Police bomb squads need a remotely driven bomb disposal robot for devices in and under vehicles. It has to drive from the van to a suspect car, reach through a door or over a boot sill, take hold of a bag, box or gas bottle and carry it clear. Nobody can walk up to free it, so it must keep working in rain, mud and broken glass.

The operator sees only what the robot shows, and needs views of the road, the gripper and the whole scene. The squad's disruptors plug into 4 mm sockets. They must never fire by accident, or while someone works on the robot. A stop button on the robot must halt all motion, also on a slope, and leave radio and pictures running.

This is a premium product: failure costs more than purchase. The maker is a small sheet-metal and machining shop. Its volume pays for no moulds or stamping dies, and its tumbler for breaking edges takes pieces up to 300 mm long.

| Target | Limit |
|---|---|
| Robots a year | 30 |
| Width, arm straight ahead | at most 800 mm |
| Length over the running gear | at most 1,600 mm |
| Mass with batteries | at most 400 kg |
| Ground clearance | at least 90 mm |
| Speed on level ground | at least 2.5 km/h |
| Van ramp | 25 degrees |
| Load, arm drawn in, straight ahead | 880 N |
| Load at full stretch, straight ahead | 41 kg |
| Level reach beyond the running gear's front | at least 1.5 m |
| Gripper opening | at least 250 mm |
| Supply and running time | 24 V, 2 hours |

---

**What tips, and what has to lift**

Two loads rule this robot: 880 N held close, and 41 kg at full stretch. The second is hard on balance, the first on the joints. Both want a heavy, low vehicle under a light arm, inside 800 mm of width.

For the running gear I weigh tracks, four wheels and six. A track shed beside a suspect car ends the job, and special tracks need moulds. Four wheels on a 1,016 mm wheelbase leave 622 mm between the tyres, where anything higher than the belly grounds it. A third pair cuts each gap to 114 mm. I take six 394 mm foam-filled tyres, 508 mm apart and without springs. The price is sideways scrubbing in every turn.

Across one half, the hull takes 117 mm, the chain case 58, a gap 9 and the tyre 172. That makes 712 mm overall.

Six wheel motors would each have a sixth of the torque, and the one wheel that grips may need it all. So one 750 W gearmotor a side drives the front axle through a 1:1 gear pair, and 10B chains pass the torque to the middle and rear. With the ballast from the check below, the ramp asks 355 kg × 9.81 × sin 25° × 0.197 m / 2 = 145 N m a side, against 150 rated and 260 peak. If one rear wheel takes the whole peak, its chain pulls 260 / 0.0407 = 6.4 kN, under a third of its 22 kN strength. Each 30 mm axle runs in two roller bearings in a bolted cartridge, which is pressed together on the bench. A bearing change means taking the chain case off, since the circlip that holds the sprockets lies behind it. Acetal shoes on jack screws, reached between the tyres, tension the chains.

The hull is a welded tub of S355 steel. Aluminium would be lighter, but weight near the turret's axis is useful: each 10 kg there adds 10 × 0.508 / 1.87 = 2.7 kg to the load that tips the robot forwards.

**An arm that shares its load**

At full stretch the arm's moment about the shoulder is about 1.8 kN m. A size 40 strain wave unit is rated at 382 N m, so geared joints lose at shoulder and elbow. I use electric rams. A 250 W motor turns a 15 × 5 ball screw through steel gears: 10.5 N m × 26/24 × 2π / 5 mm, less 13 % of losses, gives 12.4 kN. Four rams share one set of parts, which suits 30 robots a year. Their motors have brakes, because ball screws run back.

Two rams hold the two legs of the lower arm. The elbow's ram could stand on the legs, but then the legs' rams would carry everything. I stand it on the turret, so it lifts the boom directly and helps the shoulder. With the legs fully forward and the boom level, 41 kg puts 402 N × 1.99 m = 0.80 kN m on the elbow, and the boom's own weight adds about 0.6. The ram has 204 mm of lever there and needs 6.9 kN. It also takes about 0.4 kN m off the shoulder, which leaves about 1.4 for the legs' rams. At that end their lever is shortest, 86 mm, and they give 2 × 12.4 × 0.086 = 2.1 kN m. The cost is an elbow range that shifts with the shoulder.

A longer fixed boom would reach as far, but would stand 250 mm further out when travelling. So a 120 × 100 × 4 mm tube slides 250 mm out of the boom in two acetal collars. The fourth ram pushes it, rated at 4.5 kN here. At full stroke there are still 207 mm between the collars.

The boom is welded from laser-cut 6061 plate, with side pods for electronics. The legs are milled 6061, each with a cable channel under a screwed cover. The turret turns on a 115 × 240 crossed roller ring: 2 × 2 kN m / 0.178 m = 22 kN against 135 kN static. Its motor gives 75 × 60/17 = 265 N m, rated at 250. That is enough to hold the fully stretched load straight ahead on a side slope of about 8 degrees.

**Wrist and claw**

Here a strain wave unit does fit, since it is compact and the lever is short. A level claw with 41 kg asks 402 × 0.585 = 235 N m plus about 45 for its own weight, against 380 rated. With 880 N it would ask about 560, so heavy loads must hang from a claw that points steeply down.

A separate motor for each finger would need more slip-ring ways and could close them unevenly. One lead screw therefore pulls a plunger on which both fingers hinge, while links tie them to the barrel. Of 10 kN each finger takes 5, and 5 kN × 28 / 205 mm gives 680 N at each pad. The screw locks itself. A 25 mm stroke opens the tips 285 mm.

**Current, stops and firing**

Two 12 V 45 Ah sealed lead batteries in series are rated at 1,080 Wh. Emptied in two hours, they yield about 70 % of that, some 760 Wh. Slip rings at turret and claw, loops at the pivots and an energy chain in the telescope carry the leads. Cameras look out from the front lid, above the claw and from a panning head on a mast.

The stop button has four contacts. They cut the main contactor's coil, the line that holds the arm's brakes open and enables its bridges, the firing supply, and the traction controller's stop input, which alone feeds the wheel brakes. Radio and cameras stay live. The five pairs of firing sockets hang on a separate unit that shorts each pair until a key has armed it and the operator fires.

**Making and servicing thirty a year**

Most pieces are laser-cut, bent, milled, turned or welded. Hull and boom are drilled and reamed after welding, so that seams cannot pull the holes. Small cut pieces are tumbled and long plates chamfered on the router. The boom's lid, the cable tray and the fenders fit neither, and are scraped by hand.

The chain cases are built on the bench and go on the hull with axles and chains inside. Batteries, electronics and covers follow, then the deck with ring and turret motor, wheels, rams, arm, telescope, mast and wrist. The batteries lift out under the rear lid. Switchgear and computer come down on a belly hatch.

**Check against the brief**

- Thirty a year: no moulds or stamping dies needed, but the shop's hours are still to be worked out. Cost: not costed.
- Width: met, 712 mm. Length: met, 1,410 mm over the tyres. Mass: met, 355 kg with the ballast.
- Clearance: met, 105 mm under the drain plugs.
- Speed: met, 43 rpm on 394 mm tyres is 3.2 km/h.
- Ramp: met as a short climb, at 145 N m before rolling resistance and chain losses, against 150 rated and 260 peak. Turning on the spot on dry concrete asks an estimated 230 N m a side without the ballast and 230 × 355 / 333 = 245 with it. That is only 6 % under the peak, so it must be brief, and has to be tested. In proportion to weight, 880 N in the claw makes it 245 × 445 / 355 = 307, over the peak. Turning with a load therefore stays open: it has to be worked out with the load's place, and may need stronger gearmotors.
- 880 N drawn in: met by the arm, missed in part by the claw. With the boom 10 degrees up and the claw steep, the elbow's ram needs 8.2 of 12.4 kN. But in the last 14 degrees of the boom's way down with the legs back, its lever shrinks and the load falls to an estimated 43 kg. Heavy loads are therefore lifted off the ground with the legs nearly upright, where the ram has 257 mm of lever and needs (880 N × 1.25 m + 600 N m) / 0.257 m = 6.6 kN. At a friction of 0.5 the pads hold 2 × 680 × 0.5 = 680 N, so the heaviest loads need a handle or strap. Not every bomb has one, so the fingers must also grip under a lying gas bottle; their shape has to be tested on a wet one, and may cost opening. They cannot get beneath a box on the ground: a smooth one over 680 N, or less when wet, stays a miss, and can only be dragged clear, at about 880 × 0.5 = 440 N. Whether dragging will do must be asked of the squads; if not, each pad has to press with at least 880 N.
- 41 kg at full stretch: the joints carry it. By estimate the robot would tip forwards at 43 to 50 kg without ballast, depending on how much of its mass ends up in the hull, which is thin. Wheeled cranes lift at most three quarters of their tipping load, which asks for 41 / 0.75 = 55 kg here. The missing 12 take 12 × 1.87 / 1.01 = 22 kg of ballast half a metre behind the turret's axis. Switches and leads fill the room inside the hull, so a turned steel weight of 11 kg lies in the outer dish of each rear wheel, held by the wheel's own four screws, which are 20 mm longer there. With both weights the robot tips at 55 to 62 kg. That makes 355 kg in all, 145 N m on the ramp and harder turns. To be tested, with more ballast if it falls short, since the low end only just reaches the 55.
- Reach: met, 2.39 m from the turret's axis, 1.69 m beyond the tyres.
- Opening: met, 285 mm between the tips.
- Through a door, over a boot sill, under a car: not shown. The arm's path, and the height that the wrist needs under a car, have to be worked out.
- 24 V: met. Two hours: to be tested; it allows at most about 380 W on average.
- Stop button, firing safety, the three camera views, sealing against rain and mud, and foam-filled tyres against broken glass: provided for, to be tested.

The main weakness is sideways. At full stretch over the side the robot tips with 7 kg at best, of which the ballast brings 22 × 0.27 / 2.12 = 3, and 41 kg may go out only to an estimated 1.5 m. The computer therefore reads ram currents and inclinometers, and is meant to stop the arm before the balance is lost. It doesn't stop the wheels, which can still carry a stretched arm onto a slope. That must be added, and the whole tried with weights, before release.

The model that follows still lacks the new fingers. They hold up its release, for safety.

design.py (build123d, millimetres) builds the pieces and their assembly, and ends with product, the parts list, where each made piece names the folder of its shop programs. Its other words: bodies: what moves as one, the first standing still; joins: how the copies of a body hold; joints: a tree, each at 0 in the pose drawn; stops: copies that meet at the end of a range; loops: pins that close a linkage; couples: gears, screws, belts and cables; rolls: how it runs on the floor; cables: drawn only; order: each copy with the way it comes from, and how far; show: about six seconds of the product at work; along: threaded on before the wire is fixed; yearly: how many are made in a year; spec: the ratings, loads, sizes and flows of such a product; drives: what moves each axis; tools: tool points with their payload; tolerances: datums, sizes and fits that matter, by piece. Part 1 of 6:

FILE: design.py
"""Six-wheeled bomb disposal robot with a turret arm, a telescoping boom and a claw."""
import math
from collections import defaultdict, namedtuple
from functools import cache

from build123d import *


# Each link has its own frame: x forward or along the link, y to the robot's left, z up.
UP, DOWN, FORE, AFT, LEFT, RIGHT = (0, 0, 1), (0, 0, -1), (1, 0, 0), (-1, 0, 0), (0, 1, 0), (0, -1, 0)
SIDES = (-1, 1)  # right, left
LEAD_IN = -0.5  # in an outline a negative radius is a chamfer
RUN_FIT, PRESS_FIT = 0.04, 0.04  # off and on a shaft's diameter
SEAT_FIT, SMALL_SEAT_FIT = 0.02, 0.01  # rolling bearings: shafts m5 and housings N7; shafts up to 20 k5
PITCH = {3: 0.5, 4: 0.7, 5: 0.8, 6: 1, 8: 1.25, 10: 1.5, 12: 1.75}
CLEARANCE = {3: 3.4, 4: 4.5, 5: 5.5, 6: 6.6, 8: 9, 10: 11, 12: 13.5}
WELL = {3: 6.5, 4: 8, 5: 10, 6: 11, 8: 14, 10: 18, 12: 20}
DOWEL, DOWEL_SLOT = (6, 20), (8, 6.1)  # of two dowels one stands in a slot that points at the other, unless both pieces are reamed together
CIRCLIP = {8: (7.6, 0.8), 12: (11.5, 1), 15: (14.3, 1), 20: (19, 1.2), 25: (23.9, 1.2), 30: (28.6, 1.5), 55: (52, 2), 58: (55, 2)}  # DIN 471: groove, thickness
KEY = {4: (4, 2.5, 1.8), 5: (5, 3, 2.3), 6: (6, 3.5, 2.8), 8: (7, 4, 3.3)}  # DIN 6885 by width: height, depth in shaft, depth in hub
Screws = namedtuple("Screws", "head d length places")
Gear = namedtuple("Gear", "module teeth backlash")


def facing(way, *points):
    return [Plane(p, z_dir=way).location for p in points]


def mirrored(places):
    return [Plane((p.position.X, -p.position.Y, p.position.Z), z_dir=(n.X, -n.Y, n.Z)).location for p in places for n in [Plane(p).z_dir]]


def sunk(places, depth):
    return [p * Pos(0, 0, -depth) for p in places]


def polar(radius, angle):
    return radius * math.cos(math.radians(angle)), radius * math.sin(math.radians(angle))


def bolt_circle(diameter, count, start=0):
    return [polar(diameter / 2, start + k * 360 / count) for k in range(count)]


def corners(a, b):
    return [(i * a, j * b) for i in SIDES for j in SIDES]


def housing_seat(bearing):
    """Bore and depth that take a bearing's outer ring."""
    return round(bearing[1] - SEAT_FIT, 2), bearing[2]


def pitch_radius(gear):
    return gear.module * gear.teeth / 2


# ---------------------------------------------------------------- sizes: wheels and drive
TYRE_R, TYRE_HALF, TREAD_DEPTH, LUGS = 197, 85, 9, 26
AXLE_PITCH, TRACK_HALF = 508, 270
RIM_T, BEAD_R, RIM_HALF, RIM_HOLE, WHEEL_PCD = 3, 101.6, 79, 60, 101.6  # 8 inch bead seat, four bolts on 4 inches
RIM_PATH = [(RIM_HOLE / 2, RIM_T), (68, RIM_T), (84, 17), (86, 42), (BEAD_R - RIM_T, 52), (BEAD_R - RIM_T, 72), (113, RIM_HALF)]
HULL_IN, SIDE_T = 105, 12
HULL_OUT = HULL_IN + SIDE_T
CASE_R, CASE_OUT, CASE_WALL, CASE_POCKET_R = 72, 175, 10, 56
CHAIN_PITCH, SPROCKET_TEETH, SPROCKET_LONG, SPROCKET_T = 15.875, 16, 22, 9.1  # chain 10B-1
CHAIN_R = CHAIN_PITCH / 2 / math.sin(math.pi / SPROCKET_TEETH)
ROLLER_D, CHAIN_INSIDE, CHAIN_WIDE, CHAIN_HIGH, CHAIN_PIN = 10.16, 9.65, 16.6, 14.7, (5.08, 19.6)  # ISO 606 10B-1
INNER_ROW = 125  # sprockets, from the hull's middle
OUTER_ROW = INNER_ROW + SPROCKET_LONG
DRIVE_GEAR, DRIVE_GEAR_WIDE = Gear(3, 33, 0.15), 17  # a pair from the motor to the front axle
GEAR_RECESS = (44, 4)  # takes the circlip: the teeth overhang it, and leave the front chain's pins 3.75 of room
MOTOR_GEAR_Y = INNER_ROW + DRIVE_GEAR_WIDE - 2 * GEAR_RECESS[1]  # on the motor the gear is turned over, so that its hub lies in the hull's wall and not in the chain's way
MOTOR_X = AXLE_PITCH - 2 * pitch_radius(DRIVE_GEAR)
AXLE_D, AXLE_BEARING = 30, (30, 62, 16)  # NJ206: gear and chain put 15 kN on the inner one
INNER_BEARING, OUTER_BEARING, AXLE_SEAL = OUTER_ROW + SPROCKET_LONG, 207, 226
CARTRIDGE_D, CARTRIDGE_FLANGE, CARTRIDGE_END = 72, 10, 233
HUB_START, HUB_FACE, HUB_END, CAP_END = 237, TRACK_HALF - RIM_T, 282, 300
SPROCKET_KEY, HUB_KEY, MOTOR_KEY = (8, 40), (8, 32), (8, 25)  # in pairs
HUB_KEY_Z, MOTOR_KEY_Z, MOTOR_BOSS = 259, 121, 3
TENSIONER_X, TENSIONER, TENSIONER_TRAVEL = AXLE_PITCH / 2, (88, 45, 24), 60  # takes up 15 of chain, 1.2%: a chain worn so far is renewed
SHOE_FLOOR, SHOE_SLOT, JACK_NUT = 8, (32, 10.5), (12, 18, 6)  # a T-slot in the shoe holds a nut that is locked on the jack screw's tip
SHOE_PEGS, SHOE_GROOVE = [(-35, 16), (35, 16)], (14, 4)  # two pegs run in upright grooves in the case's wall: wide, deep
TENSIONER_Y, TENSIONER_Z = (HULL_OUT + CASE_OUT - CASE_WALL) / 2, TYRE_R + CHAIN_R + CHAIN_HIGH / 2
CASE_HUMP, CASE_NICHE = 89, 73  # over the axles' line: the wall and the room for each tensioner
CHAIN_PORT = (50, CASE_WALL, 0)  # between the tyres: the slack is felt and the grease goes in here
CHAIN_PORTS = facing(RIGHT, *[(i * TENSIONER_X, -CASE_OUT, TYRE_R) for i in SIDES])
CASE_DOWELS = facing(RIGHT, *[(x, -HULL_OUT, TYRE_R - 64) for x in (TENSIONER_X, -375)])  # the front one sets the gears' centres, the rear one stands in a slot
CARTRIDGE_SCREWS = Screws("Cap", 8, 20, facing(UP, *[(x, y, CASE_OUT + CARTRIDGE_FLANGE) for x, y in bolt_circle(94, 4, 45)]))
WHEEL_BOLTS = Screws("Hex", 10, 20, facing(UP, *[(x, y, TRACK_HALF + RIM_T) for x, y in bolt_circle(WHEEL_PCD, 4, 45)]))
WHEEL_WASHER = (10.5, 20, 2)
WEIGHT_LONG, WEIGHT_GRIP, WEIGHT_WELL = 73, 20, 25  # ballast in the rear wheels: the wheel's screws stand in wells, and clamp so much of it
HUB_SCREW = Screws("Cap", 12, 30, facing(UP, (0, 0, CAP_END - 12)))
CASE_SCREWS = Screws("Cap", 6, 60, facing(RIGHT, *[(i * x, 9 - CASE_OUT, TYRE_R + j * 64) for x in (64, 178, 330, 420) for i, j in corners(1, 1)], *[(i * (AXLE_PITCH + 64), 9 - CASE_OUT, TYRE_R) for i in SIDES]))
TENSIONER_SCREWS = Screws("Hex", 12, 100, facing(UP, *[(i * TENSIONER_X, -TENSIONER_Y, TENSIONER_Z + SHOE_FLOOR + 100) for i in SIDES]))
TENSIONER_OUT = TENSIONER_SCREWS.places[0].position.Z - TYRE_R - CASE_HUMP
DRIVE_BOX, DRIVE_WIDE, DRIVE_LONG = 110, 80, 170  # gearbox, width, motor with brake
DRIVE_SCREWS = Screws("Sunk", 8, 25, facing(RIGHT, *[(MOTOR_X + x, -HULL_OUT, TYRE_R + z) for x, z in corners(40, 40)]))

# ---------------------------------------------------------------- sizes: hull
HULL_END, FRAME_T, COVER_T, NOSE_Z, CHIN_Z = 568, 12, 4, 281, 158
FLOOR_Z, FLOOR_T, FLOOR_REAR, FLOOR_FRONT = 114, 6, -484, 414  # its seams run under the chain cases' screws and dowels
FLOOR_TOP = FLOOR_Z + FLOOR_T
BAY_Z, BAY_END, LID_T, GASKET_T = 328, 490, 4, 2
GASKET_FREE, SLEEVE = 3, {4: (4.3, 7, GASKET_T), 5: (5.3, 8, GASKET_T)}  # closed-cell EPDM foam, squeezed by a third: the screws clamp on sleeves
COVER_OUT = HULL_END + GASKET_T + COVER_T
BOX_X, DECK_Z, DECK_T, DECK_X, DECK_Y = 175, 380, 12, 195, 165
DECK_TOP, LID_TOP = DECK_Z + DECK_T, BAY_Z + GASKET_T + LID_T
COVER_Z = (NOSE_Z + CHIN_Z) / 2
COVER_SCREWS = Screws("Button", 4, 12, facing(FORE, *[(COVER_OUT, y, COVER_Z + z) for y, z in [*corners(28, 42), *corners(84, 42), (-92, 0), (92, 0)]]))
LID_SCREWS = Screws("Button", 5, 16, facing(UP, *[(x, j * (HULL_IN + SIDE_T / 2), LID_TOP) for x in (215, 340, 465) for j in SIDES]))
DECK_SCREWS = Screws("Cap", 6, 25, facing(UP, *[(x, y, DECK_TOP) for x, y in [*corners(75, HULL_IN + SIDE_T / 2), *corners(150, HULL_IN + SIDE_T / 2), *corners(BOX_X + FRAME_T / 2, 45)]]))
MEMBER_SCREWS = Screws("Sunk", 5, 25, facing(RIGHT, *[(i * (BOX_X + FRAME_T / 2), -HULL_OUT, BAY_Z - 9) for i in SIDES]))
SILL = (16, 12)  # under the inner edge of each lid
FENDER_T, FENDER_X, FENDER_WIDE, FENDER_SLOPE = 3, 130, 98, 55
FENDER_SCREWS = Screws("Button", 5, 16, facing(RIGHT, *[(x, -DECK_Y - FENDER_T, DECK_Z + DECK_T / 2) for x in (-90, -30, 30, 90)]))
WARNING_AT, MARKER_AT, SIDE_GROMMET = (122, 146), (152, 155), (14, SIDE_T, 4)  # the grommet grips its one lead
BATTERY, BATTERY_X = (165, 197, 170), (-377.5, -201.5)  # 12 V 45 Ah
BATTERY_RAIL, RAIL_Y, STOP = (16, 12), 80, (10, 15, 4)  # the harness runs between two rails under the batteries; stop: long, its arm, high
BATTERY_Z, RAIL_ENDS = FLOOR_TOP + BATTERY_RAIL[1], [x + i * (BATTERY[0] / 2 + 0.5 + STOP[0]) for i, x in zip(SIDES, BATTERY_X)]
BATTERY_TOP, BAR, BAR_X = BATTERY_Z + BATTERY[2], (24, 12), (-395, -228)
BAR_GAP, BAR_PAD_T = 4, 6  # foam holds the batteries down
BAR_HALF = HULL_IN - 0.3  # the bars lift out by hand between the coated sides
BAR_Z = BATTERY_TOP + BAR_GAP + BAR[1] / 2
BAR_SCREWS = Screws("Sunk", 6, 25, facing(RIGHT, *[(x, -HULL_OUT, BAR_Z) for x in BAR_X]))
SHELF_Z, SHELF_T = TYRE_R + DRIVE_BOX / 2, 4
SHELF_SCREWS = Screws("Button", 6, 16, facing(UP, *[(MOTOR_X + x, y, SHELF_Z + SHELF_T) for x, y in corners(35, HULL_IN - DRIVE_WIDE / 2)]))
BOARD, BOARD_HOLES, STANDOFF_HIGH = (116, 62, 1.6), corners(53, 26), 8
BOARD_PLUGS = {"in": (-48, -5), "out": (48, -5), 1: (-23, 18), 2: (23, 18)}  # supply with bus and run line, and the two motors
PLUG_PEGS = [(-3.2, -13.7), (-3.2, 13.7)]  # the supply sockets are Mega-Fit, with two pegs, and the motors' Mini-Fit: neither takes the other's plug
GAP_PAD, GAP_PAD_Y = (56, 34, 9), 11  # under each board's bridges and shunts, squeezed by 1: it leads their heat into the plate
HULL_BOARDS = [(408, j * 45, SHELF_Z + SHELF_T) for j in SIDES]
FOOT_T, FOOT_OUT = 4, 7  # mounting feet of the electric units
Unit = namedtuple("Unit", "size at")
TRACTION = Unit((110, 150, 36), (270, 0, SHELF_Z + SHELF_T))
BRAKING_RESISTOR = Unit((120, 40, 20), (280, 0, FLOOR_TOP))  # on the steel floor, which takes its heat
HATCH_X, HATCH, HATCH_WINDOW, HATCH_TOP = -14, (200, 206, 8), (168, 176, 6), FLOOR_Z - GASKET_T  # in the belly: switchgear and computer come down on it
HATCH_SCREWS = Screws("Button", 5, 12, facing(DOWN, *[(HATCH_X + x, y, HATCH_TOP - COVER_T) for x, y in [*corners(90, 96), *corners(30, 96), *corners(90, 32)]]))
DRAINS, DRAIN_THREAD = facing(DOWN, *[(HATCH_X + i * 75, -20, HATCH_TOP - COVER_T) for i in SIDES]), (12, 1.5)  # at the hull's lowest place
CONTACTOR = Unit((44, 56, 70), (-62, -54, HATCH_TOP))
FUSE_BLOCK = Unit((64, 56, 40), (22, -54, HATCH_TOP))
COMPUTER = Unit((136, 100, 64), (HATCH_X, 36, HATCH_TOP))
TILT_SENSOR = (26, 26, 9)
HULL_SENSOR = Unit(TILT_SENSOR, (130, -76, FLOOR_TOP))
PANEL_PITCH, END_WINDOW = 38, (156, 64, 10)
PANEL_HOLES = {name: ((k - 1.5) * PANEL_PITCH, d) for k, (name, d) in enumerate([("Main switch", 22), ("Charge socket", 22), ("Tether socket", 22), ("Stop button", 22.3)])}  # rear cover
BREATHER = facing(UP, (455, 0, LID_TOP))  # rear lid
ARMING_KEY_X, ARMING_THREAD, ARMING_DEEP = 350, (20, 1.5), 24  # rear lid
DRIVE_CAMERA_X, GUARD_Y, GUARD_T, LID_GLAND = 419, 66, 6, facing(UP, (222, 0, LID_TOP))

# ---------------------------------------------------------------- sizes: turret
RING, RING_INNER_PCD, RING_OUTER_PCD, RING_SINK = (115, 240, 28), 139, 217, 8.6  # crossed roller ring
TURRET_GEAR, TURRET_PINION = Gear(3, 60, 0.2), Gear(3, 17, 0.2)
PINION_X = pitch_radius(TURRET_GEAR) + pitch_radius(TURRET_PINION)
GEAR_Z, PINION_WIDE, PINION_BORE, PINION_KEY, PINION_HUB = 357, 19, 20, (6, 28), (36, 10)  # two keys; the hub reaches down into the saddle
V_RING = (180, 8, 11, 15.5)  # on the turret's hub; its lip runs on the outer ring and covers the race: bore, section, body, fitted width
SADDLE_Z, SADDLE_T = 344, 10
TURRET_Z, TURRET_T, TURRET_R, TURRET_WAY = 440, 12, 195, 70
TURRET_TOP, TURRET_GROMMET = TURRET_Z + TURRET_T, (TURRET_WAY, TURRET_T, 0)  # hole, panel, bore
TURRET_LEADS = {"elbow": (14, 0, 7), "right": (8, -18, 7), "left": (8, 18, 7), "speaker": (0, 4, 4), "power": (-16, -10, 8), "signal": (-16, 10, 8),
                "right sensor": (-4, -24, 4), "left sensor": (-4, 24, 4)}  # through the grommet: x, y, diameter
RING_SCREWS = Screws("Cap", 8, 30, facing(UP, *[(x, y, DECK_TOP + RING[2] - RING_SINK) for x, y in bolt_circle(RING_OUTER_PCD, 12, 15)]))
RING_DOWELS = facing(UP, *[(0, j * RING_OUTER_PCD / 2, DECK_TOP) for j in SIDES])  # with the saddle's, they set the gears' centres
RING_DOWEL_DEEP = 12  # pressed so far into the ring
SADDLE_DOWELS = facing(DOWN, *[(130, j * 56, DECK_Z) for j in SIDES])
SLIP_D, SLIP_LOW, SLIP_JOINT, SLIP_WELL, SLIP_TAB, SLIP_TAB_T = 86, 296, 420, 10, (81, -32), 3  # the turret's slip ring
SLIP_SCREWS = Screws("Cap", 4, 20, facing(UP, *[(x, y, TURRET_TOP) for x, y in bolt_circle(85, 4, 45)]))
SLIP_TAB_SCREW = Screws("Cap", 4, 12, facing(DOWN, (*SLIP_TAB, SADDLE_Z - SLIP_TAB_T)))
GEAR_SCREWS = Screws("Cap", 8, 35, facing(DOWN, *[(x, y, GEAR_Z + 12) for x, y in bolt_circle(RING_INNER_PCD, 6, 15)]))
TURRET_SCREWS = Screws("Sunk", 8, 45, facing(UP, *[(x, y, TURRET_TOP) for x, y in bolt_circle(RING_INNER_PCD, 12, 15)]))  # flush: the stowed elbow ram lies over them
SADDLE_SCREWS = Screws("Cap", 6, 45, facing(DOWN, *[(x, j * 56, SADDLE_Z) for x in (116, 144) for j in SIDES]))
TURRET_MOTOR_SCREWS = Screws("Sunk", 6, 25, facing(UP, *[(PINION_X + x, y, SADDLE_Z + SADDLE_T) for x, y in bolt_circle(65, 4, 45)]))
SHOULDER_Z, FOOT_PIN, LEG_Y = 488, (135, 515), 172
YOKE_GAP, YOKE_T = 40.2, 8  # a leg with its bushes is 39, and 39.3 coated
PIN_PLAY, SHIM = 1, {12: (12, 18, 0.5), 25: (25, 35, 0.5)}  # the arm's pins are so much longer than their bare grip; a DIN 988 shim under the head, picked at assembly, takes up what coat and plate leave
YOKE_OUT = YOKE_GAP / 2 + YOKE_T
SPEAKER_AT = (-82, 78)

# ---------------------------------------------------------------- sizes: rams; z runs from the foot pin, the motor lies at +x
RAM_IN, RAM_STROKE, RAM_LEAD, RAM_HALF, RAM_PORT, RAM_BORE = 446, 250, 5, 32, 24, 50
FLANGE_Z, GEAR_COVER_Z, RAM_CASE_Z, THRUST_Z, BARREL_Z, RAM_HEAD_Z, RAM_NECK_Z, RAM_NOSE_Z = 20, 28, 31, 80, 84, 352, 373, 402
RAM_BEARING, GEAR_ROOM_Z, RAM_MOTOR_Z = (12, 32, 20), 57, 66  # two BSA 201, back to back
RAM_PINION, RAM_IDLER, RAM_GEAR = (Gear(1.25, teeth, 0.05) for teeth in (24, 25, 26))  # on motor, pin and screw: the brake holds the load through steel teeth
RAM_GEAR_Z, RAM_GEAR_WIDE, IDLER_X = 37, 18, pitch_radius(RAM_GEAR) + pitch_radius(RAM_IDLER)
RAM_SPAN = IDLER_X + pitch_radius(RAM_IDLER) + pitch_radius(RAM_PINION)
IDLER_PIN, IDLER_PIN_Z, IDLER_BUSH = (10, 35), 28.5, (10 + RUN_FIT, 12, 20)  # borne by case and cover
BALL_SCREW_D, BALL_SCREW_END, NUT_LONG, NUT_NOSE = 15, 372, 26, 12
ROD_D, ROD_BORE, ROD_THREAD, EYE_THREAD, EYE_LONG = 22, 16, (22, 1.5), (18, 2), 34
ROD_LONG = RAM_IN - EYE_LONG - BARREL_Z - NUT_LONG - NUT_NOSE
RAM_FORCE, RAM_SPEED, OVERLOAD = 12400, 13.8, 1.25  # 10.5 N m at 180 rpm through 24:26 on the lead of 5, less 13% of losses; the boards cut at 13 A, a quarter more
PIN_D, EYE_BUSH, EYE_WIDE, FOOT_WIDE = 12, (12, 14, 9, 20), 21.6, 37
TIE_SCREWS = Screws("Sunk", 6, 80, facing(DOWN, *[(x, y, FLANGE_Z) for x, y in corners(RAM_PORT, RAM_PORT)]))
RAM_HEAD_SCREWS = Screws("Cap", 6, 30, facing(UP, *[(x, y, RAM_NECK_Z - 7) for x, y in corners(RAM_PORT, RAM_PORT)]))
CASE_RECESS, HEAD_RECESS, RECESS_DEEP = (30, 32), (30, 11), 2.5  # in the flanks of both end caps: wide, high
BUMPER, BUMPER_Z = (48, 64, 3), 353  # on the front of the elbow's ram, where the boom comes down: wide, long, thick
MOTOR_52 = dict(d=52, gear=58, motor=78, brake=20, encoder=14, boss=26, pcd=40, thread=4, holes=4, socket=DOWN)
MOTOR_42 = dict(d=42, gear=44, motor=56, brake=0, encoder=12, boss=22, pcd=34, thread=4, holes=4, socket=None)
MOTOR_42_BRAKED = {**MOTOR_42, "brake": 16, "socket": DOWN}
MOTOR_80 = dict(d=80, gear=70, motor=92, brake=24, encoder=14, boss=50, pcd=65, thread=6, holes=4, socket=FORE)
MOTOR_32 = dict(d=31.8, gear=36, motor=32, brake=12, encoder=10, boss=12, pcd=22, thread=3, holes=3, socket=None)
RAM_MOTOR_SCREWS = Screws("Sunk", 4, 16, facing(DOWN, *[(RAM_SPAN + x, y, GEAR_ROOM_Z) for x, y in bolt_circle(MOTOR_52["pcd"], 4, 45)]))

# ---------------------------------------------------------------- sizes: lower arm; x runs from the shoulder to the elbow
LEG_LONG, LEG_ANGLE, LEG_WIDE, LEG_SKIN, ROD_PIN = 620, 133, 36, 6, (574, -98)
LEG_IN, LEG_OUT = LEG_Y - LEG_WIDE / 2, LEG_Y + LEG_WIDE / 2
SHOULDER_D, SHOULDER_BUSH, ELBOW_D, ELBOW_END_D, ELBOW_BUSH = 25, (25, 28, 16.5, 35), 30, 25, (30, 34, 26, 42)
LEG_OUTLINE = [(-34, 34, 33), (-34, -28, 32), (70, -50, 100), (492, -50, 30), (518, -96, 20), (560, -120, 25), (602, -114, 20), (657, -14, 36), (634, 40, 30), (575, 4, 25), (490, 22, 6), (504, 46, 4), (478, 52, 10), (264, 24, 300), (100, 24, 100)]
LEG_SCREW_PITCH, LEG_WAYS, LEG_WAY_D, CHANNEL_Z = 32, (160, 430), 22, -12
LEG_SCREW_SPOTS = [(135 + k * LEG_SCREW_PITCH, -41) for k in range(13)] + [(135 + k * LEG_SCREW_PITCH, 15 + 4 * max(k - 4, 0)) for k in range(11) if k != 9] + [(510, 6), (548, -4), (556, -50), (602, -56)]
LEG_SCREWS = Screws("Button", 4, 16, facing(RIGHT, *[(x, -LEG_OUT, z) for x, z in LEG_SCREW_SPOTS]))
LEG_DOWELS = facing(RIGHT, (574, LEG_SKIN - LEG_OUT, -28), (96, LEG_SKIN - LEG_OUT, -14))  # hold the cover's pin hole in line with the leg's
LEG_PINS = LEG_DOWELS + facing(RIGHT, (ROD_PIN[0], -LEG_OUT, ROD_PIN[1]))  # their holes are reamed through leg and cover together
LASHING_AT, LASHING_T = (426, 32), 8
LASHING_SCREW = Screws("Cap", 6, 25, facing(RIGHT, (LASHING_AT[0], -LEG_OUT - LASHING_T, LASHING_AT[1])))
CAP_D, CAP_T = 54, 7
ELBOW_SCREWS = Screws("Sunk", 10, 25, facing(RIGHT, (LEG_LONG, -LEG_OUT - CAP_T, 0)))
LEG_SENSOR_X = 295

# ---------------------------------------------------------------- sizes: boom; x runs from the elbow to the wrist
BOOM_ANGLE, BOOM_IN, BOOM_SIDE_T, BOOM_SKIN, BOOM_FLOOR, BOOM_TOP = 10, 70, 8, 6, -30, 85
BOOM_OUT, BOOM_MID = BOOM_IN + BOOM_SIDE_T, (BOOM_FLOOR + BOOM_TOP - BOOM_SKIN) / 2
BOOM_REAR, BOOM_MOUTH, BOOM_END, ROOF_START = -50, 1066, 1104, 470
POD_Y, POD_T, POD_TOP, POD_CREASE, POD_CORNER, POD_END, POD_TAPER, POD_FACET = 150, 4, 113, 237, 453, 512, 6, 53
POD_PROFILE = [(BOOM_REAR, BOOM_FLOOR), (BOOM_REAR, 52), (30, POD_TOP), (320, POD_TOP), (POD_END - 2, BOOM_TOP)]
POD_PLAN = [(BOOM_REAR, 120), (POD_CREASE, POD_Y), (POD_CORNER + 5, POD_Y), (POD_END, BOOM_OUT)]
BOOM_LID_T, CROSS_TUBE_D, CROSS_TUBE_HALF = 2.5, 54, LEG_IN - 2.5
ELBOW_PIN, CLEVIS_T, CLEVIS_LONG, CLEVIS_BASE = (262, -55), 12, 80, 8
RIB_HIGH, RIB_PITCH, MAST_RIB_X = 18, 50, 378
SLIDE_RAM = (62, -28)  # foot pin of the telescope's ram: x, y
SLIDE_PIN_X = SLIDE_RAM[0] + RAM_IN
TUBE, TUBE_WALL, TUBE_START, TUBE_END = (120, 100), 4, SLIDE_PIN_X - 20, 1057
COLLAR_LONG, COLLAR_X, COLLAR_PLAY, WIPER_T = 40, 1005, 0.4, 3  # the boom is welded round a mandrel, and each collar is milled to its own boom and tube
COLLAR_SCREWS = Screws("Sunk", 4, 16, facing(RIGHT, *[(COLLAR_X, -BOOM_OUT, BOOM_MID + k * 28) for k in SIDES]))
WIPER_SCREWS = Screws("Button", 3, 12, facing(FORE, *[(COLLAR_LONG / 2 + WIPER_T, y, z) for y, z in corners(65, 42)]))  # from the collar's middle
BLANK_SCREWS = Screws("Button", 5, 8, facing(RIGHT, *[(x, -BOOM_OUT, z) for x, z in [(680, 55), (680, 15), (612, -17), (535, -17)]]))
RAIL_X, RAIL_Z, RAIL = 441, 24, (12, 112, 10)  # an upright mount for a tool on the right pod: wide, long, high at its ends
RAIL_SCREWS = Screws("Button", 5, 16, facing(RIGHT, *[(RAIL_X, -POD_Y - RAIL[2], RAIL_Z + k * 45) for k in SIDES]))
POD_BAR_X, POD_BAR = 397, (12, 16, -78, 47)  # guards the mast's foot: wide, proud, from, to
POD_SLOPE = (POD_TOP - BOOM_TOP) / (POD_PROFILE[4][0] - POD_PROFILE[3][0])


def on_lid(x, y):
    """The place on the boom's lid that lies over (x, y), square to its slope."""
    (x0, z0), (x1, z1) = next(pair for pair in zip(POD_PROFILE[1:], POD_PROFILE[2:]) if x <= pair[1][0])
    slope = (z1 - z0) / (x1 - x0)
    return Pos(x, y, z0 + slope * (x - x0)) * Rot(0, -math.degrees(math.atan(slope)), 0) * Pos(0, 0, BOOM_LID_T)


BOOM_LID_SCREWS = Screws("Button", 4, 12, [on_lid(x, j * (BOOM_IN + BOOM_SIDE_T / 2)) for x in (-25, 55, 170, 290, 390, 480) for j in SIDES])
POD_WAY, POD_WAY_D = (70, 102), 24
LID_GROMMET_SIZE, FLOOR_GROMMET = (12, BOOM_LID_T, 6), (POD_WAY_D, BOOM_SKIN, 8)  # hole, panel, bore; slit, so that the plugs pass
CARRIER, CARRIER_INSIDE, CARRIER_R, CARRIER_PITCH, CARRIER_LINKS = (36, 12.5), (30, 10), 38, 13, 20  # the energy chain that rolls the telescope's leads inside its tube
CARRIER_Y, CARRIER_LOW, CARRIER_END = 29, BOOM_MID - TUBE[1] / 2 + TUBE_WALL + CARRIER[1] / 2, (14, 22)  # middle of its lower run; end brackets: long, and wide where they grip the leads
CARRIER_HIGH, FIXED_END, MOVING_END = CARRIER_LOW + 2 * CARRIER_R, 786, 656  # middle of its upper run; where its links begin and end, drawn in
LOOP_X = (FIXED_END + MOVING_END + CARRIER_LINKS * CARRIER_PITCH - math.pi * CARRIER_R) / 2  # rolls half the stroke, and leaves the lower run 10 long
TRAY_T, TRAY_WIDE, TRAY_START, TRAY_Z = 2, 44, 400, CARRIER_HIGH - CARRIER[1] / 2  # a trough from the boom into the tube, which carries the chain's fixed end
LEDGE_X, LEDGE, LEDGE_Z = 440, (52, 15), 68  # the trough's lip is screwed on it; the ram passes under it
TRAY_SCREWS = Screws("Button", 4, 8, facing(UP, *[(LEDGE_X + i * 16, BOOM_IN - 9, LEDGE_Z + TRAY_T) for i in SIDES]))
FIXED_END_SCREWS = Screws("Button", 3, 8, facing(DOWN, *[(FIXED_END - CARRIER_END[0] / 2, CARRIER_Y + j * 14.5, TRAY_Z - TRAY_T) for j in SIDES]))
MOVING_END_SCREWS = Screws("Sunk", 3, 10, facing(DOWN, *[(MOVING_END - CARRIER_END[0] / 2, CARRIER_Y + j * 14.5, BOOM_MID - TUBE[1] / 2) for j in SIDES]))
BOOM_BOARDS = [(272, -112, BOOM_FLOOR), (272, 112, BOOM_FLOOR), (392, 112, BOOM_FLOOR)]
RADIO = Unit((84, 40, 70), (150, -104, BOOM_FLOOR))
FIRING_UNIT = Unit((36, 50, 40), (419, -112, BOOM_FLOOR))
BOOM_SENSOR, POD_JUNCTION = Unit(TILT_SENSOR, (186, 106, BOOM_FLOOR)), Unit((44, 34, 30), (122, 106, BOOM_FLOOR))
ANTENNA_AT, DOME_AT, GROMMET_X = (105, -110), (194, -108), 484
LID_GROMMET = on_lid(GROMMET_X, -94)
POST_PITCH, POST_PLATE, POST_CORE = 24, (52, 36, 2), 5
POST_PLATE_SCREWS = Screws("Button", 3, 6, facing(UP, *[(x, y, POST_PLATE[2]) for x, y in corners(21, 13)]))
SLIDE_PIN_SCREW = facing(AFT, (SLIDE_PIN_X - 16, 24, BOOM_MID))

# ---------------------------------------------------------------- sizes: wrist; x runs from the pitch axis along the claw
WRIST_X, WRIST_Z, WRIST_ANGLE = 1151, -14, -68
REDUCER_RATIO, REDUCER_D, REDUCER_BODY, REDUCER_PILOT, REDUCER_PCD = 160, 160, 127, 120, 144  # strain wave unit 40
OUTPUT_D, OUTPUT_PILOT, OUTPUT_PCD, INPUT_D, INPUT_BORE, INPUT_KEY = 96, 32, 68, 40, 12, (4, 12)
CAP_Y, FLANGE_Y, NOSE_Y, NOSE_OUT, OUTPUT_Y = -2, 8, 18, 56, 58  # faces along the pitch axis, toward the left
CAP_RECESS, INPUT_Y, INPUT_LONG, PITCH_HUB_D = 3.5, 6, 22, 88
PITCH_MOTOR = dict(d=50, head=56, rise=33, aside=27, long=140)  # right-angle; its motor lies in the tube
NOSE_REAR, SPIGOT_LONG = -82, 28
ADAPTER_FACE, PITCH_MOTOR_AT = WRIST_X + NOSE_REAR, (CAP_Y - PITCH_MOTOR["aside"], WRIST_Z + PITCH_MOTOR["rise"])
STAY_T, STUB_D = 8, 18  # the stay bears the right cheek
STAY_OUT = TUBE[0] / 2 + STAY_T
TUBE_SCREWS = Screws("Button", 8, 16, facing(LEFT, *[(TUBE_END - SPIGOT_LONG / 2, TUBE[0] / 2, BOOM_MID + k * 36) for k in SIDES]))
STAY_SCREWS = Screws("Sunk", 8, 25, sunk(mirrored(TUBE_SCREWS.places), -STAY_T))
ADAPTER_SCREWS = Screws("Cap", 8, 25, facing(AFT, *[(ADAPTER_FACE - 13, y, z) for y in (27, 47) for z in (3, 46)]))
ADAPTER_DOWELS = facing(AFT, *[(ADAPTER_FACE, 37, z) for z in (24, 60)])
PITCH_MOTOR_SCREWS = Screws("Sunk", 4, 16, facing(UP, *[(x, y, FLANGE_Y - CAP_RECESS) for x, y in bolt_circle(MOTOR_52["pcd"], 4, 45)]))
NOSE_CAP_SCREWS = Screws("Cap", 8, 35, facing(DOWN, *[(x, y, CAP_Y) for x, y in bolt_circle(REDUCER_PCD, 10, 212)[1:]]))  # the motor lies over the tenth
SLIDE_WAY, SLIDE_WAY_D = (-27, 60), 14  # cable hole in the adapter: y, z
CHEEK_IN, CHEEK_OUT = 88, 100
OUTPUT_SCREWS = Screws("Sunk", 10, 55, facing(LEFT, *[(x, CHEEK_OUT, z) for x, z in bolt_circle(OUTPUT_PCD, 8)]))
CHEEK_OUTLINE = [(-95, -52, 10), (-137, -20, 10), (-140, 35, 8), (-124, 61, 8), (-54, 117, 10), (14, 103, 10), (44, 103, 10), (160, 72), (160, -34), (93, -48, 40), (13, -53, 60)]
CLAW_Z, ROLL_REAR, ROLL_STEP, ROLL_FRONT, ROLL_FACE, ROLL_LOW, ROLL_TOP = 24, 125, 160, 248, 262, -34, 78
ROLL_GEAR, ROLL_PINION = Gear(2, 46, 0.15), Gear(2, 20, 0.15)
ROLL_MOTOR_Y = pitch_radius(ROLL_GEAR) + pitch_radius(ROLL_PINION)
ROLL_MOTOR_X, ROLL_ROOM_X, ROLL_GEAR_X, ROLL_GEAR_WIDE = 223, 230, 234, 12
FRONT_BEARING, REAR_BEARING, REAR_BEARING_X, ROLL_GEAR_BORE = (60, 78, 10), (55, 72, 9), 190, 58  # 6812, 6811
ROLL_KEY, ROLL_PINION_KEY, ROLL_PINION_BORE, WIRE_ROOM_Y, REAR_COVER_T = (6, 14), (5, 22), 15, -64, 2
ROLL_PINION_X, ROLL_PINION_WIDE, ROLL_PINION_HUB = ROLL_ROOM_X + 1, 16, (26, 7)  # the hub reaches into the roll plate
WRIST_GROMMET, JUNCTION_X, MOTOR_SEAL = (24, REAR_COVER_T, 0), ROLL_MOTOR_X - 24, (40, 46, 6)
WRIST_LEADS = {"wrist": (6, 0, 8), "camera": (-2, -7, 5), "grip": (-2, 7.5, 4), "roll": (-7.5, 1, 4), "firing": (-1.5, 0.5, 4)}  # through the grommet: z, y, diameter
CHEEK_DOWELS = facing(LEFT, *[(142, CHEEK_IN, CLAW_Z + z) for z in (-30, 28)])  # the left cheek carries the torque
CHEEK_SCREWS = Screws("Sunk", 6, 25, facing(RIGHT, *[(x, -CHEEK_OUT, CLAW_Z + z) for x in (134, 151) for z in (-45, 38)]))
CHEEK_BLANKS = Screws("Button", 4, 12, facing(RIGHT, *[(38, -CHEEK_OUT, z) for z in (-43, 53)]))
ROLL_PLATE_SCREWS = Screws("Sunk", 8, 30, facing(FORE, *[(ROLL_FACE, y, (ROLL_LOW + ROLL_TOP) / 2 + z) for y, z in corners(82, 42)]))
ROLL_DOWELS = facing(FORE, *[(ROLL_FRONT, j * 58, (ROLL_LOW + ROLL_TOP) / 2 + j * 46) for j in SIDES])
ROLL_MOTOR_SCREWS = Screws("Sunk", 4, 16, facing(FORE, *[(ROLL_ROOM_X, ROLL_MOTOR_Y + y, CLAW_Z + z) for y, z in bolt_circle(MOTOR_42["pcd"], 4, 45)]))
REAR_COVER_SCREWS = Screws("Button", 4, 12, facing(AFT, *[(ROLL_REAR - REAR_COVER_T, y, CLAW_Z + z) for y in (-52, 34) for z in (-46, 42)]))
SLIP_RING_SCREWS = Screws("Button", 3, 6, facing(AFT, *[(ROLL_REAR - REAR_COVER_T, y, CLAW_Z + z) for y, z in bolt_circle(44, 3, 90)]))
TERMINAL_X, TERMINAL_LONG, TERMINAL_TOP = 185, 48, 100
TERMINAL_SCREWS = Screws("Cap", 4, 25, facing(UP, *[(TERMINAL_X + i * 17, y, TERMINAL_TOP - 5) for i in SIDES for y in (-65, -2, 58)]))
TOP_POSTS = facing(UP, *[(TERMINAL_X + 4, y, TERMINAL_TOP) for y in (-42, -22, 18, 38)])
SIDE_POSTS = Pos(208, -CHEEK_OUT, CLAW_Z) * Rot(90, 0, 90)
KNOB = facing(UP, (30, -CHEEK_IN - 6, 103))
BRACKET_T, CLAW_CAMERA = 4, (134, 146)
BRACKET_SCREWS = Screws("Button", 5, 16, facing(UP, *[(147, j * 24, ROLL_TOP + BRACKET_T) for j in SIDES]))
CRANK_Y, CRANK_WIDE, CRANK_T, CRANK_KNEE, CRANK_ANGLE, CRANK_LONG = 84, 32, 10, 316, 36, 130
CRANK_SLOTS = (244, 27, 22)  # middle of the three, pitch, length
CRANK_SCREWS = Screws("Button", 5, 20, facing(UP, *[(TERMINAL_X + i * 12, CRANK_Y, TERMINAL_TOP + CRANK_T) for i in SIDES]))
SIGHT_SCREWS = Screws("Button", 5, 20, facing(UP, *[(x, 0, CRANK_T) for x in (-24, -9)]))  # from the crank's tip
SIGHT_PIVOT, SPUR_X = (46, -8), CRANK_KNEE - 16
SIGHT_SCREW = Screws("Cap", 6, 25, facing(RIGHT, (SIGHT_PIVOT[0], -CRANK_WIDE / 2, SIGHT_PIVOT[1])))

# ---------------------------------------------------------------- sizes: claw; z runs along it, from the pitch axis
SPINDLE_REAR, SPINDLE_BORE, GRIP_MOTOR_Z, GRIP_WALL = 142, 45, 264, 6
CLAW_COLLAR_D, BARREL_START, BARREL_END, CLAW_BARREL_D = 140, 273, 356, 75
GRIP_STROKE, GRIP_LEAD, GRIP_SCREW_D, GRIP_NUT_Z, GRIP_NUT_LONG = 25, 3, 14, 280, 22
GRIP_SPARE = 1.5  # the pads are the closing stop: when they meet, nut and plunger have so far left, which is 11 at each pad
LUG_PIN, HINGE_PIN, LINK_PIN, CLAW_PIN_D, TIP_Z = (52, 332), (20, 380), (44, 428), 8, 600
FINGER_IN, FINGER_T, LINK_T, CLAW_PLAY = 12, 6, 4, 0.2
FINGER_OUT, PAD_WIDE = FINGER_IN + FINGER_T, 22
FINGER_OUTLINE = [(9, 368, 10), (31, 368, 10), (58, 422, 10), (69, 486, 8), (54, 502, 3), (59, 511, 3), (40, 562, 60), (15, TIP_Z, 4), (4, TIP_Z, 1), (4, 571, 10), (13, 552, 30), (28, 512, 60), (31, 468, 50), (14, 440, 10), (9, 400, 20)]
SPACER_SPOTS, JAW_SPOTS = [(49, 478), (39, 524)], [(24, 562), (14, 585)]
JAW_FACE = [(6, TIP_Z - 2), (6, 571, 6), (17, 547)]  # the pad wraps its heel and stands 4 proud of the plates, so that open fingers grip with rubber too
GUIDE_Z, GUIDE_FLOOR = 346, CLAW_BARREL_D / 2 - DOWEL[1]  # two pins in the barrel run in the plunger's grooves, and carry the roll torque
FINGER_SCREWS = Screws("Button", 4, 16, facing(RIGHT, *[(x, -FINGER_OUT, z) for x, z in SPACER_SPOTS + JAW_SPOTS]))
GRIP_MOTOR_SCREWS = Screws("Cap", 4, 12, facing(UP, *[(x, y, GRIP_MOTOR_Z + GRIP_WALL) for x, y in bolt_circle(MOTOR_42["pcd"], 4, 45)]))
GUIDE_PINS = [p for j in SIDES for p in facing((0, j, 0), (0, j * CLAW_BARREL_D / 2, GUIDE_Z))]

# ---------------------------------------------------------------- sizes: cameras; x looks out, from the bezel's back
BEZEL_T, BEZEL_HALF, CAMERA_HALF, CAMERA_LOW, CAMERA_TOP, CAMERA_LONG, CAMERA_FLOOR = 22, 65, 38, -32, 28, 120, 4
LENS_THREAD, LAMP_THREAD, LAMP_AT, WINDOW = (30, 1.5), (20, 1.5), (46, 9), (38, 3)
LEAD_WAY, LENS_ROOM = (12, 6), 10  # for the lamps' leads: width and depth of the groove, depth round the camera
BEZEL_SCREWS = Screws("Cap", 3, 25, facing(FORE, *[(BEZEL_T - 4, y, z) for y, z in corners(26, 22)]))
CAMERA_SCREWS = Screws("Button", 4, 8, facing(UP, *[(x, j * 24, CAMERA_LOW + CAMERA_FLOOR) for x in (-72, -32) for j in SIDES]))
SHADE_T, CAMERA_GLAND = 2, facing(AFT, (-CAMERA_LONG, 0, 0))
SHADE_SCREWS = Screws("Button", 3, 8, facing(UP, *[(x, j * (CAMERA_HALF - 3.5), CAMERA_TOP + SHADE_T) for x in (-108, -20) for j in SIDES]))
MAST_X, MAST_T, MAST_LOW, MAST_TOP, MAST_FOOT, MAST_HEAD = 345, 28, -72, 200, 36, 62
MAST_SCREWS = Screws("Cap", 8, 50, facing(RIGHT, *[(MAST_X + MAST_T / 2, -POD_Y - 32, z) for z in (-12, 55)]))
PAN_AT, PAN_ANGLE, SUMP_TOP, PAN_TOP, PAN_WALL = (394, -182), 12, 220, 246, 10
PAN_ROOM, PAN_BEARING, PAN_DISC_T, PAN_TANG = (-20, 80, 42), (15, 28, 7), 7, (10, 4)  # room: middle, long, wide; 6902
PAN_BLOCK, PAN_PILOT = (48, 98, 18), 3  # holds two bearings; the lower stands out of it, and centres it on the base
PAN_BLOCK_TOP = PAN_TOP + PAN_BLOCK[2]
PAN_BEARINGS, PAN_STUB_END = (PAN_TOP - PAN_PILOT, PAN_BLOCK_TOP - PAN_BEARING[2]), PAN_TOP - PAN_PILOT - 3.5
PAN_BLOCK_SCREWS = Screws("Cap", 5, 35, facing(DOWN, *[(0, j * 42, SUMP_TOP) for j in SIDES]))
SUMP_SCREWS = Screws("Sunk", 5, 16, facing(UP, *[(MAST_X + MAST_T / 2 - PAN_AT[0], j * 13, MAST_TOP + 6) for j in SIDES]))
PAN_BASE_SCREWS = Screws("Cap", 4, 25, facing(UP, *[(PAN_ROOM[0] + x, y, PAN_TOP - 10) for x, y in corners(18, 28)]))
PAN_MOTOR_SCREWS = Screws("Sunk", 3, 16, facing(UP, *[(x - 5, y, PAN_TOP) for x, y in corners(18, 14)]))
GLAND_X, GLAND_Z, SUMP_WIDE = -22, MAST_TOP + 10, 70  # under the sweep of the head
PAN_GLANDS = [p for j in SIDES for p in facing((0, j, 0), (GLAND_X, j * SUMP_WIDE / 2, GLAND_Z))]
TILT_Z = 302
TILT_ANGLE, PEDESTAL_R, PEDESTAL_HALF, HEAD_HALF, HEAD_SIDE_T, HEAD_LENS = -13, 22, 57, 58, 4, (116, 40)
PEDESTAL_SCREWS = Screws("Sunk", 4, 12, facing(DOWN, *[(0, j * 22, PAN_BLOCK_TOP + 1) for j in SIDES]))
TILT_MOTOR_SCREWS = Screws("Sunk", 3, 10, facing(LEFT, *[(x, PEDESTAL_HALF, TILT_Z + z) for x, z in bolt_circle(MOTOR_32["pcd"], 3, 90)]))
HEAD_WAY, HEAD_GROMMET, HEAD_LEADS = (55, 35), (16, HEAD_SIDE_T, 0), [(-2, 2.5, 6), (2, -3, 3)]  # leads: x, z, diameter
HEAD_SCREWS = Screws("Button", 3, 12, facing(RIGHT, *[(x, -HEAD_HALF - HEAD_SIDE_T, z) for x, z in [(10, 31), (34, 47), (66, 62.5), (97, 62.5), (92, 15.5), (42, 15.5)]]))


# ---------------------------------------------------------------- features
class Outline(BaseSketchObject):
    """A closed outline through corners (x, y) or (x, y, radius)."""

    def __init__(self, *points, mode=Mode.ADD):
        ends, edges = [], []
        for before, corner, after in zip(points[-1:] + points[:-1], points, points[1:] + points[:1]):
            at, size = Vector(corner[:2]), corner[2] if len(corner) > 2 else 0
            a, b = (Vector(before[:2]) - at).normalized(), (Vector(after[:2]) - at).normalized()
            half = math.radians(a.get_angle(b)) / 2
            back = size / math.tan(half) if size > 0 else -size
            ends.append((at + a * back, at + b * back))
            if size > 0:
                edges.append(Edge.make_three_point_arc(ends[-1][0], at + (a + b).normalized() * (size / math.sin(half) - size), ends[-1][1]))
            elif size < 0:
                edges.append(Edge.make_line(*ends[-1]))
        edges += [Edge.make_line(p[1], q[0]) for p, q in zip(ends, ends[1:] + ends[:1]) if (p[1] - q[0]).length > 1e-6]
        face = Face(Wire.combine(edges)[0])
        super().__init__(face if face.normal_at().Z > 0 else -face, mode=mode)


class Bore(BasePartObject):
    """A stepped hole down from the place: steps of (diameter, depth), with a chamfer at its mouth."""

    def __init__(self, *steps, chamfer=0):
        first, depth = steps[0][0] / 2, 0
        points = [(0, 0), (first + chamfer, 0)] + [(first, -chamfer)] * bool(chamfer)
        for d, end in steps:
            points += [(d / 2, -depth)] * bool(depth) + [(d / 2, -end)]
            depth = end
        section = Face(Wire.make_polygon([(r, 0, z) for r, z in points + [(0, -depth)]]))
        super().__init__(Solid.revolve(section, 360, Axis.Z), mode=Mode.SUBTRACT)


def bore(places, *steps, chamfer=0):
    with Locations(*places):
        Bore(*steps, chamfer=chamfer)


def clear(screws, grip, well=0):
    """Clearance holes for a set of screws, countersunk or under a counterbore."""
    d = CLEARANCE[screws.d]
    if well:
        bore(sunk(screws.places, -well), (WELL[screws.d], well), (d, well + grip))
    else:
        bore(screws.places, (d, grip), chamfer=(2.24 * screws.d - d) / 2 if screws.head == "Sunk" else 0)


def tap(screws, grip, through=0):
    """Tapped holes that begin grip under the heads: through so much metal, or blind."""
    pitch = PITCH[screws.d]
    depth = math.ceil(screws.length - grip + 1.5 * pitch)
    bore(sunk(screws.places, grip), *([(screws.d, through)] if through else [(screws.d, depth), (screws.d - pitch, depth + 2 * pitch)]))


def dowel_holes(places, depth=DOWEL[1] / 2):
    """Reamed holes down from places that lie in a joint's face."""
    bore(places, (DOWEL[0], depth))


def dowel_pair(places, depth):
    """A reamed hole at the first place, and at the second a milled slot that points at it."""
    first, second = places
    dowel_holes([first], depth)
    with BuildSketch(Plane(second.position, first.position - second.position, Plane(second).z_dir)) as slot:
        SlotOverall(*DOWEL_SLOT)
    extrude(slot.sketch, amount=-depth, mode=Mode.SUBTRACT)


def opposite(places):
    return [p * Rot(180, 0, 0) for p in places]


def both_sides(screws):
    return screws._replace(places=screws.places + mirrored(screws.places))

def moved(screws, *frames):
    return screws._replace(places=[frame * p for frame in frames for p in screws.places])


def strip(path, thickness, radius):
    """The corners of a bent strip that lies to the left of path (to the right, if thickness is negative)."""
    near, far = [], []
    for k, point in enumerate(path):
        ways = [(Vector(q) - Vector(p)).normalized() for p, q in zip(path, path[1:])][max(k - 1, 0):k + 1]
        side = sum((Vector(-w.Y, w.X) for w in ways), Vector()).normalized()
        across = Vector(point) + side * (thickness / side.dot(Vector(-ways[0].Y, ways[0].X)))
        toward = ways[0].cross(ways[-1]).Z * thickness > 0
        radii = (0, 0) if len(ways) == 1 else (radius + abs(thickness), radius) if toward else (radius, radius + abs(thickness))
        near.append((*point, radii[0]))
        far.append((across.X, across.Y, radii[1]))
    return near + far[::-1]


def fold(plane, a, b, angle, thickness):
    """Bends the sheet on plane along its edge a-b, at a radius of one thickness; gives the plane of the flange, its y leading away."""
    p, q = plane.from_local_coords(a), plane.from_local_coords(b)
    along, up = (p - q).normalized(), plane.z_dir * thickness
    axis = Axis(p + up * (2 if angle > 0 else -1), along if angle > 0 else -along)
    add(Solid.revolve(Face(Wire.make_polygon([p, q, q + up, p + up])), abs(angle), axis))
    return Plane(Vector(Vertex((p + q) / 2).rotate(axis, abs(angle))), along, plane.z_dir.rotate(Axis((0, 0, 0), along), angle))


def turned(*profile):
    """The body of a turned piece: corners (diameter, z) of its half section."""
    with BuildSketch(Plane.XZ) as section:
        Outline(*[(p[0] / 2, *p[1:]) for p in profile])
    revolve(section.sketch, axis=Axis.Z)


def keyseat(shaft, z, key, count=1):
    for way in (1, -1)[:count]:
        with BuildSketch(Plane.YZ.offset(way * (shaft / 2 - KEY[key[0]][1]))) as seat:
            with Locations((0, z)):
                SlotOverall(key[1], key[0], rotation=90)
        extrude(seat.sketch, amount=way * key[0], mode=Mode.SUBTRACT)


def keyway(shaft, width, start, end, count=1):
    with Locations((0, 0, start)), PolarLocations(0, count):
        Box(shaft / 2 + KEY[width][2], width, end - start, align=(Align.MIN, Align.CENTER, Align.MIN), mode=Mode.SUBTRACT)


def groove(shaft, z, way):
    """Corners of a circlip's groove that bears at z and widens toward way, in rising order."""
    floor, thick = CIRCLIP[round(shaft)]
    low, high = sorted((z, z + way * (thick + 0.1)))
    return [(shaft, low), (floor, low), (floor, high), (shaft, high)]


def gear_face(gear):
    """Involute teeth of 20 degrees, the first on +x."""
    r, m, pressure = pitch_radius(gear), gear.module, math.radians(20)
    base, root, tip = r * math.cos(pressure), r - 1.25 * m, r + m
    involute = lambda a: math.tan(a) - a
    half = lambda at: math.degrees(math.pi / 2 / gear.teeth - gear.backlash / 2 / r + involute(pressure) - involute(math.acos(min(base / at, 1))))
    start, step, edges = max(base, root), 360 / gear.teeth, []
    radii = [start + (tip - start) * (k / 4) ** 1.5 for k in range(5)]
    for k in range(gear.teeth):
        a = k * step
        for way in SIDES:
            edges.append(Edge.make_spline([Vector(polar(at, a + way * half(at))) for at in radii]))
            if start > root:
                edges.append(Edge.make_line(polar(root, a + way * half(start)), polar(start, a + way * half(start))))
        edges.append(Edge.make_three_point_arc(polar(tip, a - half(tip)), polar(tip, a), polar(tip, a + half(tip))))
        edges.append(Edge.make_three_point_arc(polar(root, a + half(start)), polar(root, a + step / 2), polar(root, a + step - half(start))))
    face = Face(Wire.combine(edges)[0])
    return face if face.normal_at().Z > 0 else -face


def unit_screws(unit):
    return Screws("Cap", 4, 8, facing(UP, *[(unit.at[0] + i * (unit.size[0] / 2 + FOOT_OUT), unit.at[1], unit.at[2] + FOOT_T) for i in SIDES]))


def standoffs(boards):
    return Screws("Standoff", 3, 4, facing(UP, *[(x + a, y + b, z) for x, y, z in boards for a, b in BOARD_HOLES]))


def right(y):
    """The upright plane y to the right of the middle, facing right."""
    return Plane.XZ.offset(y)


def left_hand(part):
    with BuildPart() as other:
        add(part.mirror(Plane.XZ))
    return other.part


HULL = Rot(0, 0, -90)
LEG = HULL * Pos(0, 0, SHOULDER_Z) * Rot(0, -LEG_ANGLE, 0)
BOOM = LEG * Pos(LEG_LONG, 0, 0) * Rot(0, LEG_ANGLE - BOOM_ANGLE, 0)
NOSE = BOOM * Pos(WRIST_X, 0, WRIST_Z)
WRIST = NOSE * Rot(0, -WRIST_ANGLE, 0)
CLAW = WRIST * Pos(0, 0, CLAW_Z) * Rot(0, 90, 0)
PAN_BASE = BOOM * Pos(*PAN_AT)
PAN = PAN_BASE * Rot(0, 0, PAN_ANGLE)
HEAD = PAN * Pos(0, 0, TILT_Z) * Rot(0, -TILT_ANGLE, 0)
TO_SIDE = {-1: Rot(90, 0, 0), 1: Rot(-90, 0, 0)}  # turns z to the right or to the left
TO_FRONT, FLIP, ABOUT = Rot(0, 90, 0), Rot(180, 0, 0), Rot(0, 0, 180)
DRIVE_CAMERA = Pos(DRIVE_CAMERA_X, 0, LID_TOP - CAMERA_LOW)
WRIST_CAMERA = Pos(CLAW_CAMERA[0], 0, CLAW_CAMERA[1])
CRANK_TIP = Pos(CRANK_KNEE, CRANK_Y, TERMINAL_TOP) * Rot(0, -CRANK_ANGLE, 0) * Pos(CRANK_LONG, 0, 0)


# ================================================================ wheels and drive; z runs outward from the hull's middle
@cache
def make_rim_half():
    with BuildPart() as rim:
        with BuildSketch(Plane.XZ):
            Outline(*strip(RIM_PATH, -RIM_T, 6))
        revolve(axis=Axis.Z)
        clear(moved(WHEEL_BOLTS, Pos(0, 0, -TRACK_HALF)), RIM_T)
    return rim.part


@cache
def make_axle():
    start, collar, end, seat = INNER_ROW - 4.5, OUTER_BEARING + AXLE_BEARING[2], HUB_END - 2, AXLE_D - RUN_FIT
    with BuildPart() as axle:
        turned((0, start), (seat, start, -1), *groove(seat, INNER_ROW, -1), (seat, INNER_BEARING), (AXLE_D + SEAT_FIT, INNER_BEARING + 0.5), (AXLE_D + SEAT_FIT, collar), (35, collar), (35, HUB_START, -1), (seat, HUB_START), (seat, end, -1), (0, end))
        tap(HUB_SCREW, HUB_SCREW.places[0].position.Z - end)
        keyseat(AXLE_D, OUTER_ROW, SPROCKET_KEY, 2)
        keyseat(AXLE_D, HUB_KEY_Z, HUB_KEY, 2)
    return axle.part


@cache
def make_cartridge():
    start, flange, seat, (outer, wide) = CASE_OUT - CASE_WALL, CASE_OUT + CARTRIDGE_FLANGE, CARTRIDGE_D - RUN_FIT, housing_seat(AXLE_BEARING)
    with BuildPart() as cartridge:
        turned((outer, start, LEAD_IN), (seat, start, LEAD_IN), (seat, CASE_OUT), (112, CASE_OUT, LEAD_IN), (112, flange, LEAD_IN), (74, flange), (74, CARTRIDGE_END, -1),
               (outer, CARTRIDGE_END, LEAD_IN), (outer, OUTER_BEARING), (55, OUTER_BEARING), (55, INNER_BEARING + wide), (outer, INNER_BEARING + wide))
        clear(CARTRIDGE_SCREWS, CARTRIDGE_FLANGE)
    return cartridge.part


@cache
def make_hub():
    pilot, back = RIM_HOLE - 0.4, HUB_FACE - 14
    with BuildPart() as hub:
        turned((AXLE_D, HUB_START, LEAD_IN), (56, HUB_START, -1), (56, back), (126, back, -1), (126, HUB_FACE, -1), (pilot, HUB_FACE), (pilot, HUB_END, -1), (AXLE_D, HUB_END, LEAD_IN))
        keyway(AXLE_D, HUB_KEY[0], HUB_START, HUB_END, 2)
        tap(WHEEL_BOLTS, 2 * RIM_T, through=HUB_FACE - back)
    return hub.part


@cache
def make_hub_cap():
    with BuildPart() as cap:
        turned((0, HUB_END), (56, HUB_END, LEAD_IN), (56, HUB_END + 4), (30, CAP_END), (0, CAP_END))
        clear(HUB_SCREW, CAP_END - HUB_END - HUB_SCREW.d, well=HUB_SCREW.d)
    return cap.part


@cache
def make_wheel_weight():
    face, end = TRACK_HALF + RIM_T, TRACK_HALF + RIM_T + WEIGHT_LONG
    with BuildPart() as weight:  # lies in a rear wheel's dish, and hangs on the hub's pilot while the screws go in
        turned((0, face), (130, face, LEAD_IN), (130, face + 2), (164, face + 17), (164, face + 52), (190, face + 52, -1), (190, end, -2), (0, end))
        bore(facing(DOWN, (0, 0, face)), (RIM_HOLE, CAP_END + 2 - face), chamfer=0.5)
        bore(sunk(WHEEL_BOLTS.places, -WEIGHT_LONG), (WEIGHT_WELL, WEIGHT_LONG - WEIGHT_GRIP), (CLEARANCE[WHEEL_BOLTS.d], WEIGHT_LONG))
    return weight.part


@cache
def make_axle_spacer():
    with BuildPart() as spacer:  # stands in for the rear axle's second sprocket
        turned((30.5, 0, LEAD_IN), (44, 0, LEAD_IN), (44, SPROCKET_LONG, LEAD_IN), (30.5, SPROCKET_LONG, LEAD_IN))
        keyway(AXLE_D, SPROCKET_KEY[0], 0, SPROCKET_LONG, 2)
    return spacer.part


@cache
def make_chain_case():
    axles = [Pos(k * AXLE_PITCH, 0, TYRE_R) * TO_SIDE[-1] for k in (-1, 0, 1)]
    with BuildPart() as case:
        for radius, high, long, end, mode in ((CASE_R, CASE_HUMP, 58, CASE_OUT, Mode.ADD), (CASE_POCKET_R, CASE_NICHE, 48, CASE_OUT - CASE_WALL, Mode.SUBTRACT)):
            half = [(AXLE_PITCH + radius, -radius, radius), (AXLE_PITCH + radius, radius, radius)]
            half += [(TENSIONER_X + x, z, 14) for x, z in ((long + 18, radius), (long, high), (-long, high), (-long - 18, radius))]
            with BuildSketch(right(HULL_OUT)):
                with Locations((0, TYRE_R)):
                    Outline(*half, *[(-x, z, r) for x, z, r in half[::-1]])
            extrude(amount=end - HULL_OUT, mode=mode)
        with BuildSketch(right(CASE_OUT - CASE_WALL)):
            with Locations(*[(i * TENSIONER_X + x, TENSIONER_Z + z - TENSIONER_TRAVEL / 2) for i in SIDES for x, z in SHOE_PEGS]):
                SlotCenterToCenter(TENSIONER_TRAVEL + 2, SHOE_GROOVE[0], rotation=90)
        extrude(amount=SHOE_GROOVE[1], mode=Mode.SUBTRACT)
        bore([axle * Pos(0, 0, CASE_OUT) for axle in axles], (CARTRIDGE_D, CASE_WALL), chamfer=0.5)
        tap(moved(CARTRIDGE_SCREWS, *axles), CARTRIDGE_FLANGE, through=CASE_WALL)
        bore(CHAIN_PORTS, CHAIN_PORT[:2])
        clear(CASE_SCREWS, CASE_OUT - HULL_OUT, well=9)
        for dowels in (CASE_DOWELS, [ABOUT * p for p in mirrored(CASE_DOWELS)]):  # for the right side, and turned round for the left
            dowel_pair(opposite(dowels), 12)
        tap(TENSIONER_SCREWS, TENSIONER_OUT, through=CASE_HUMP - CASE_NICHE)
    return case.part
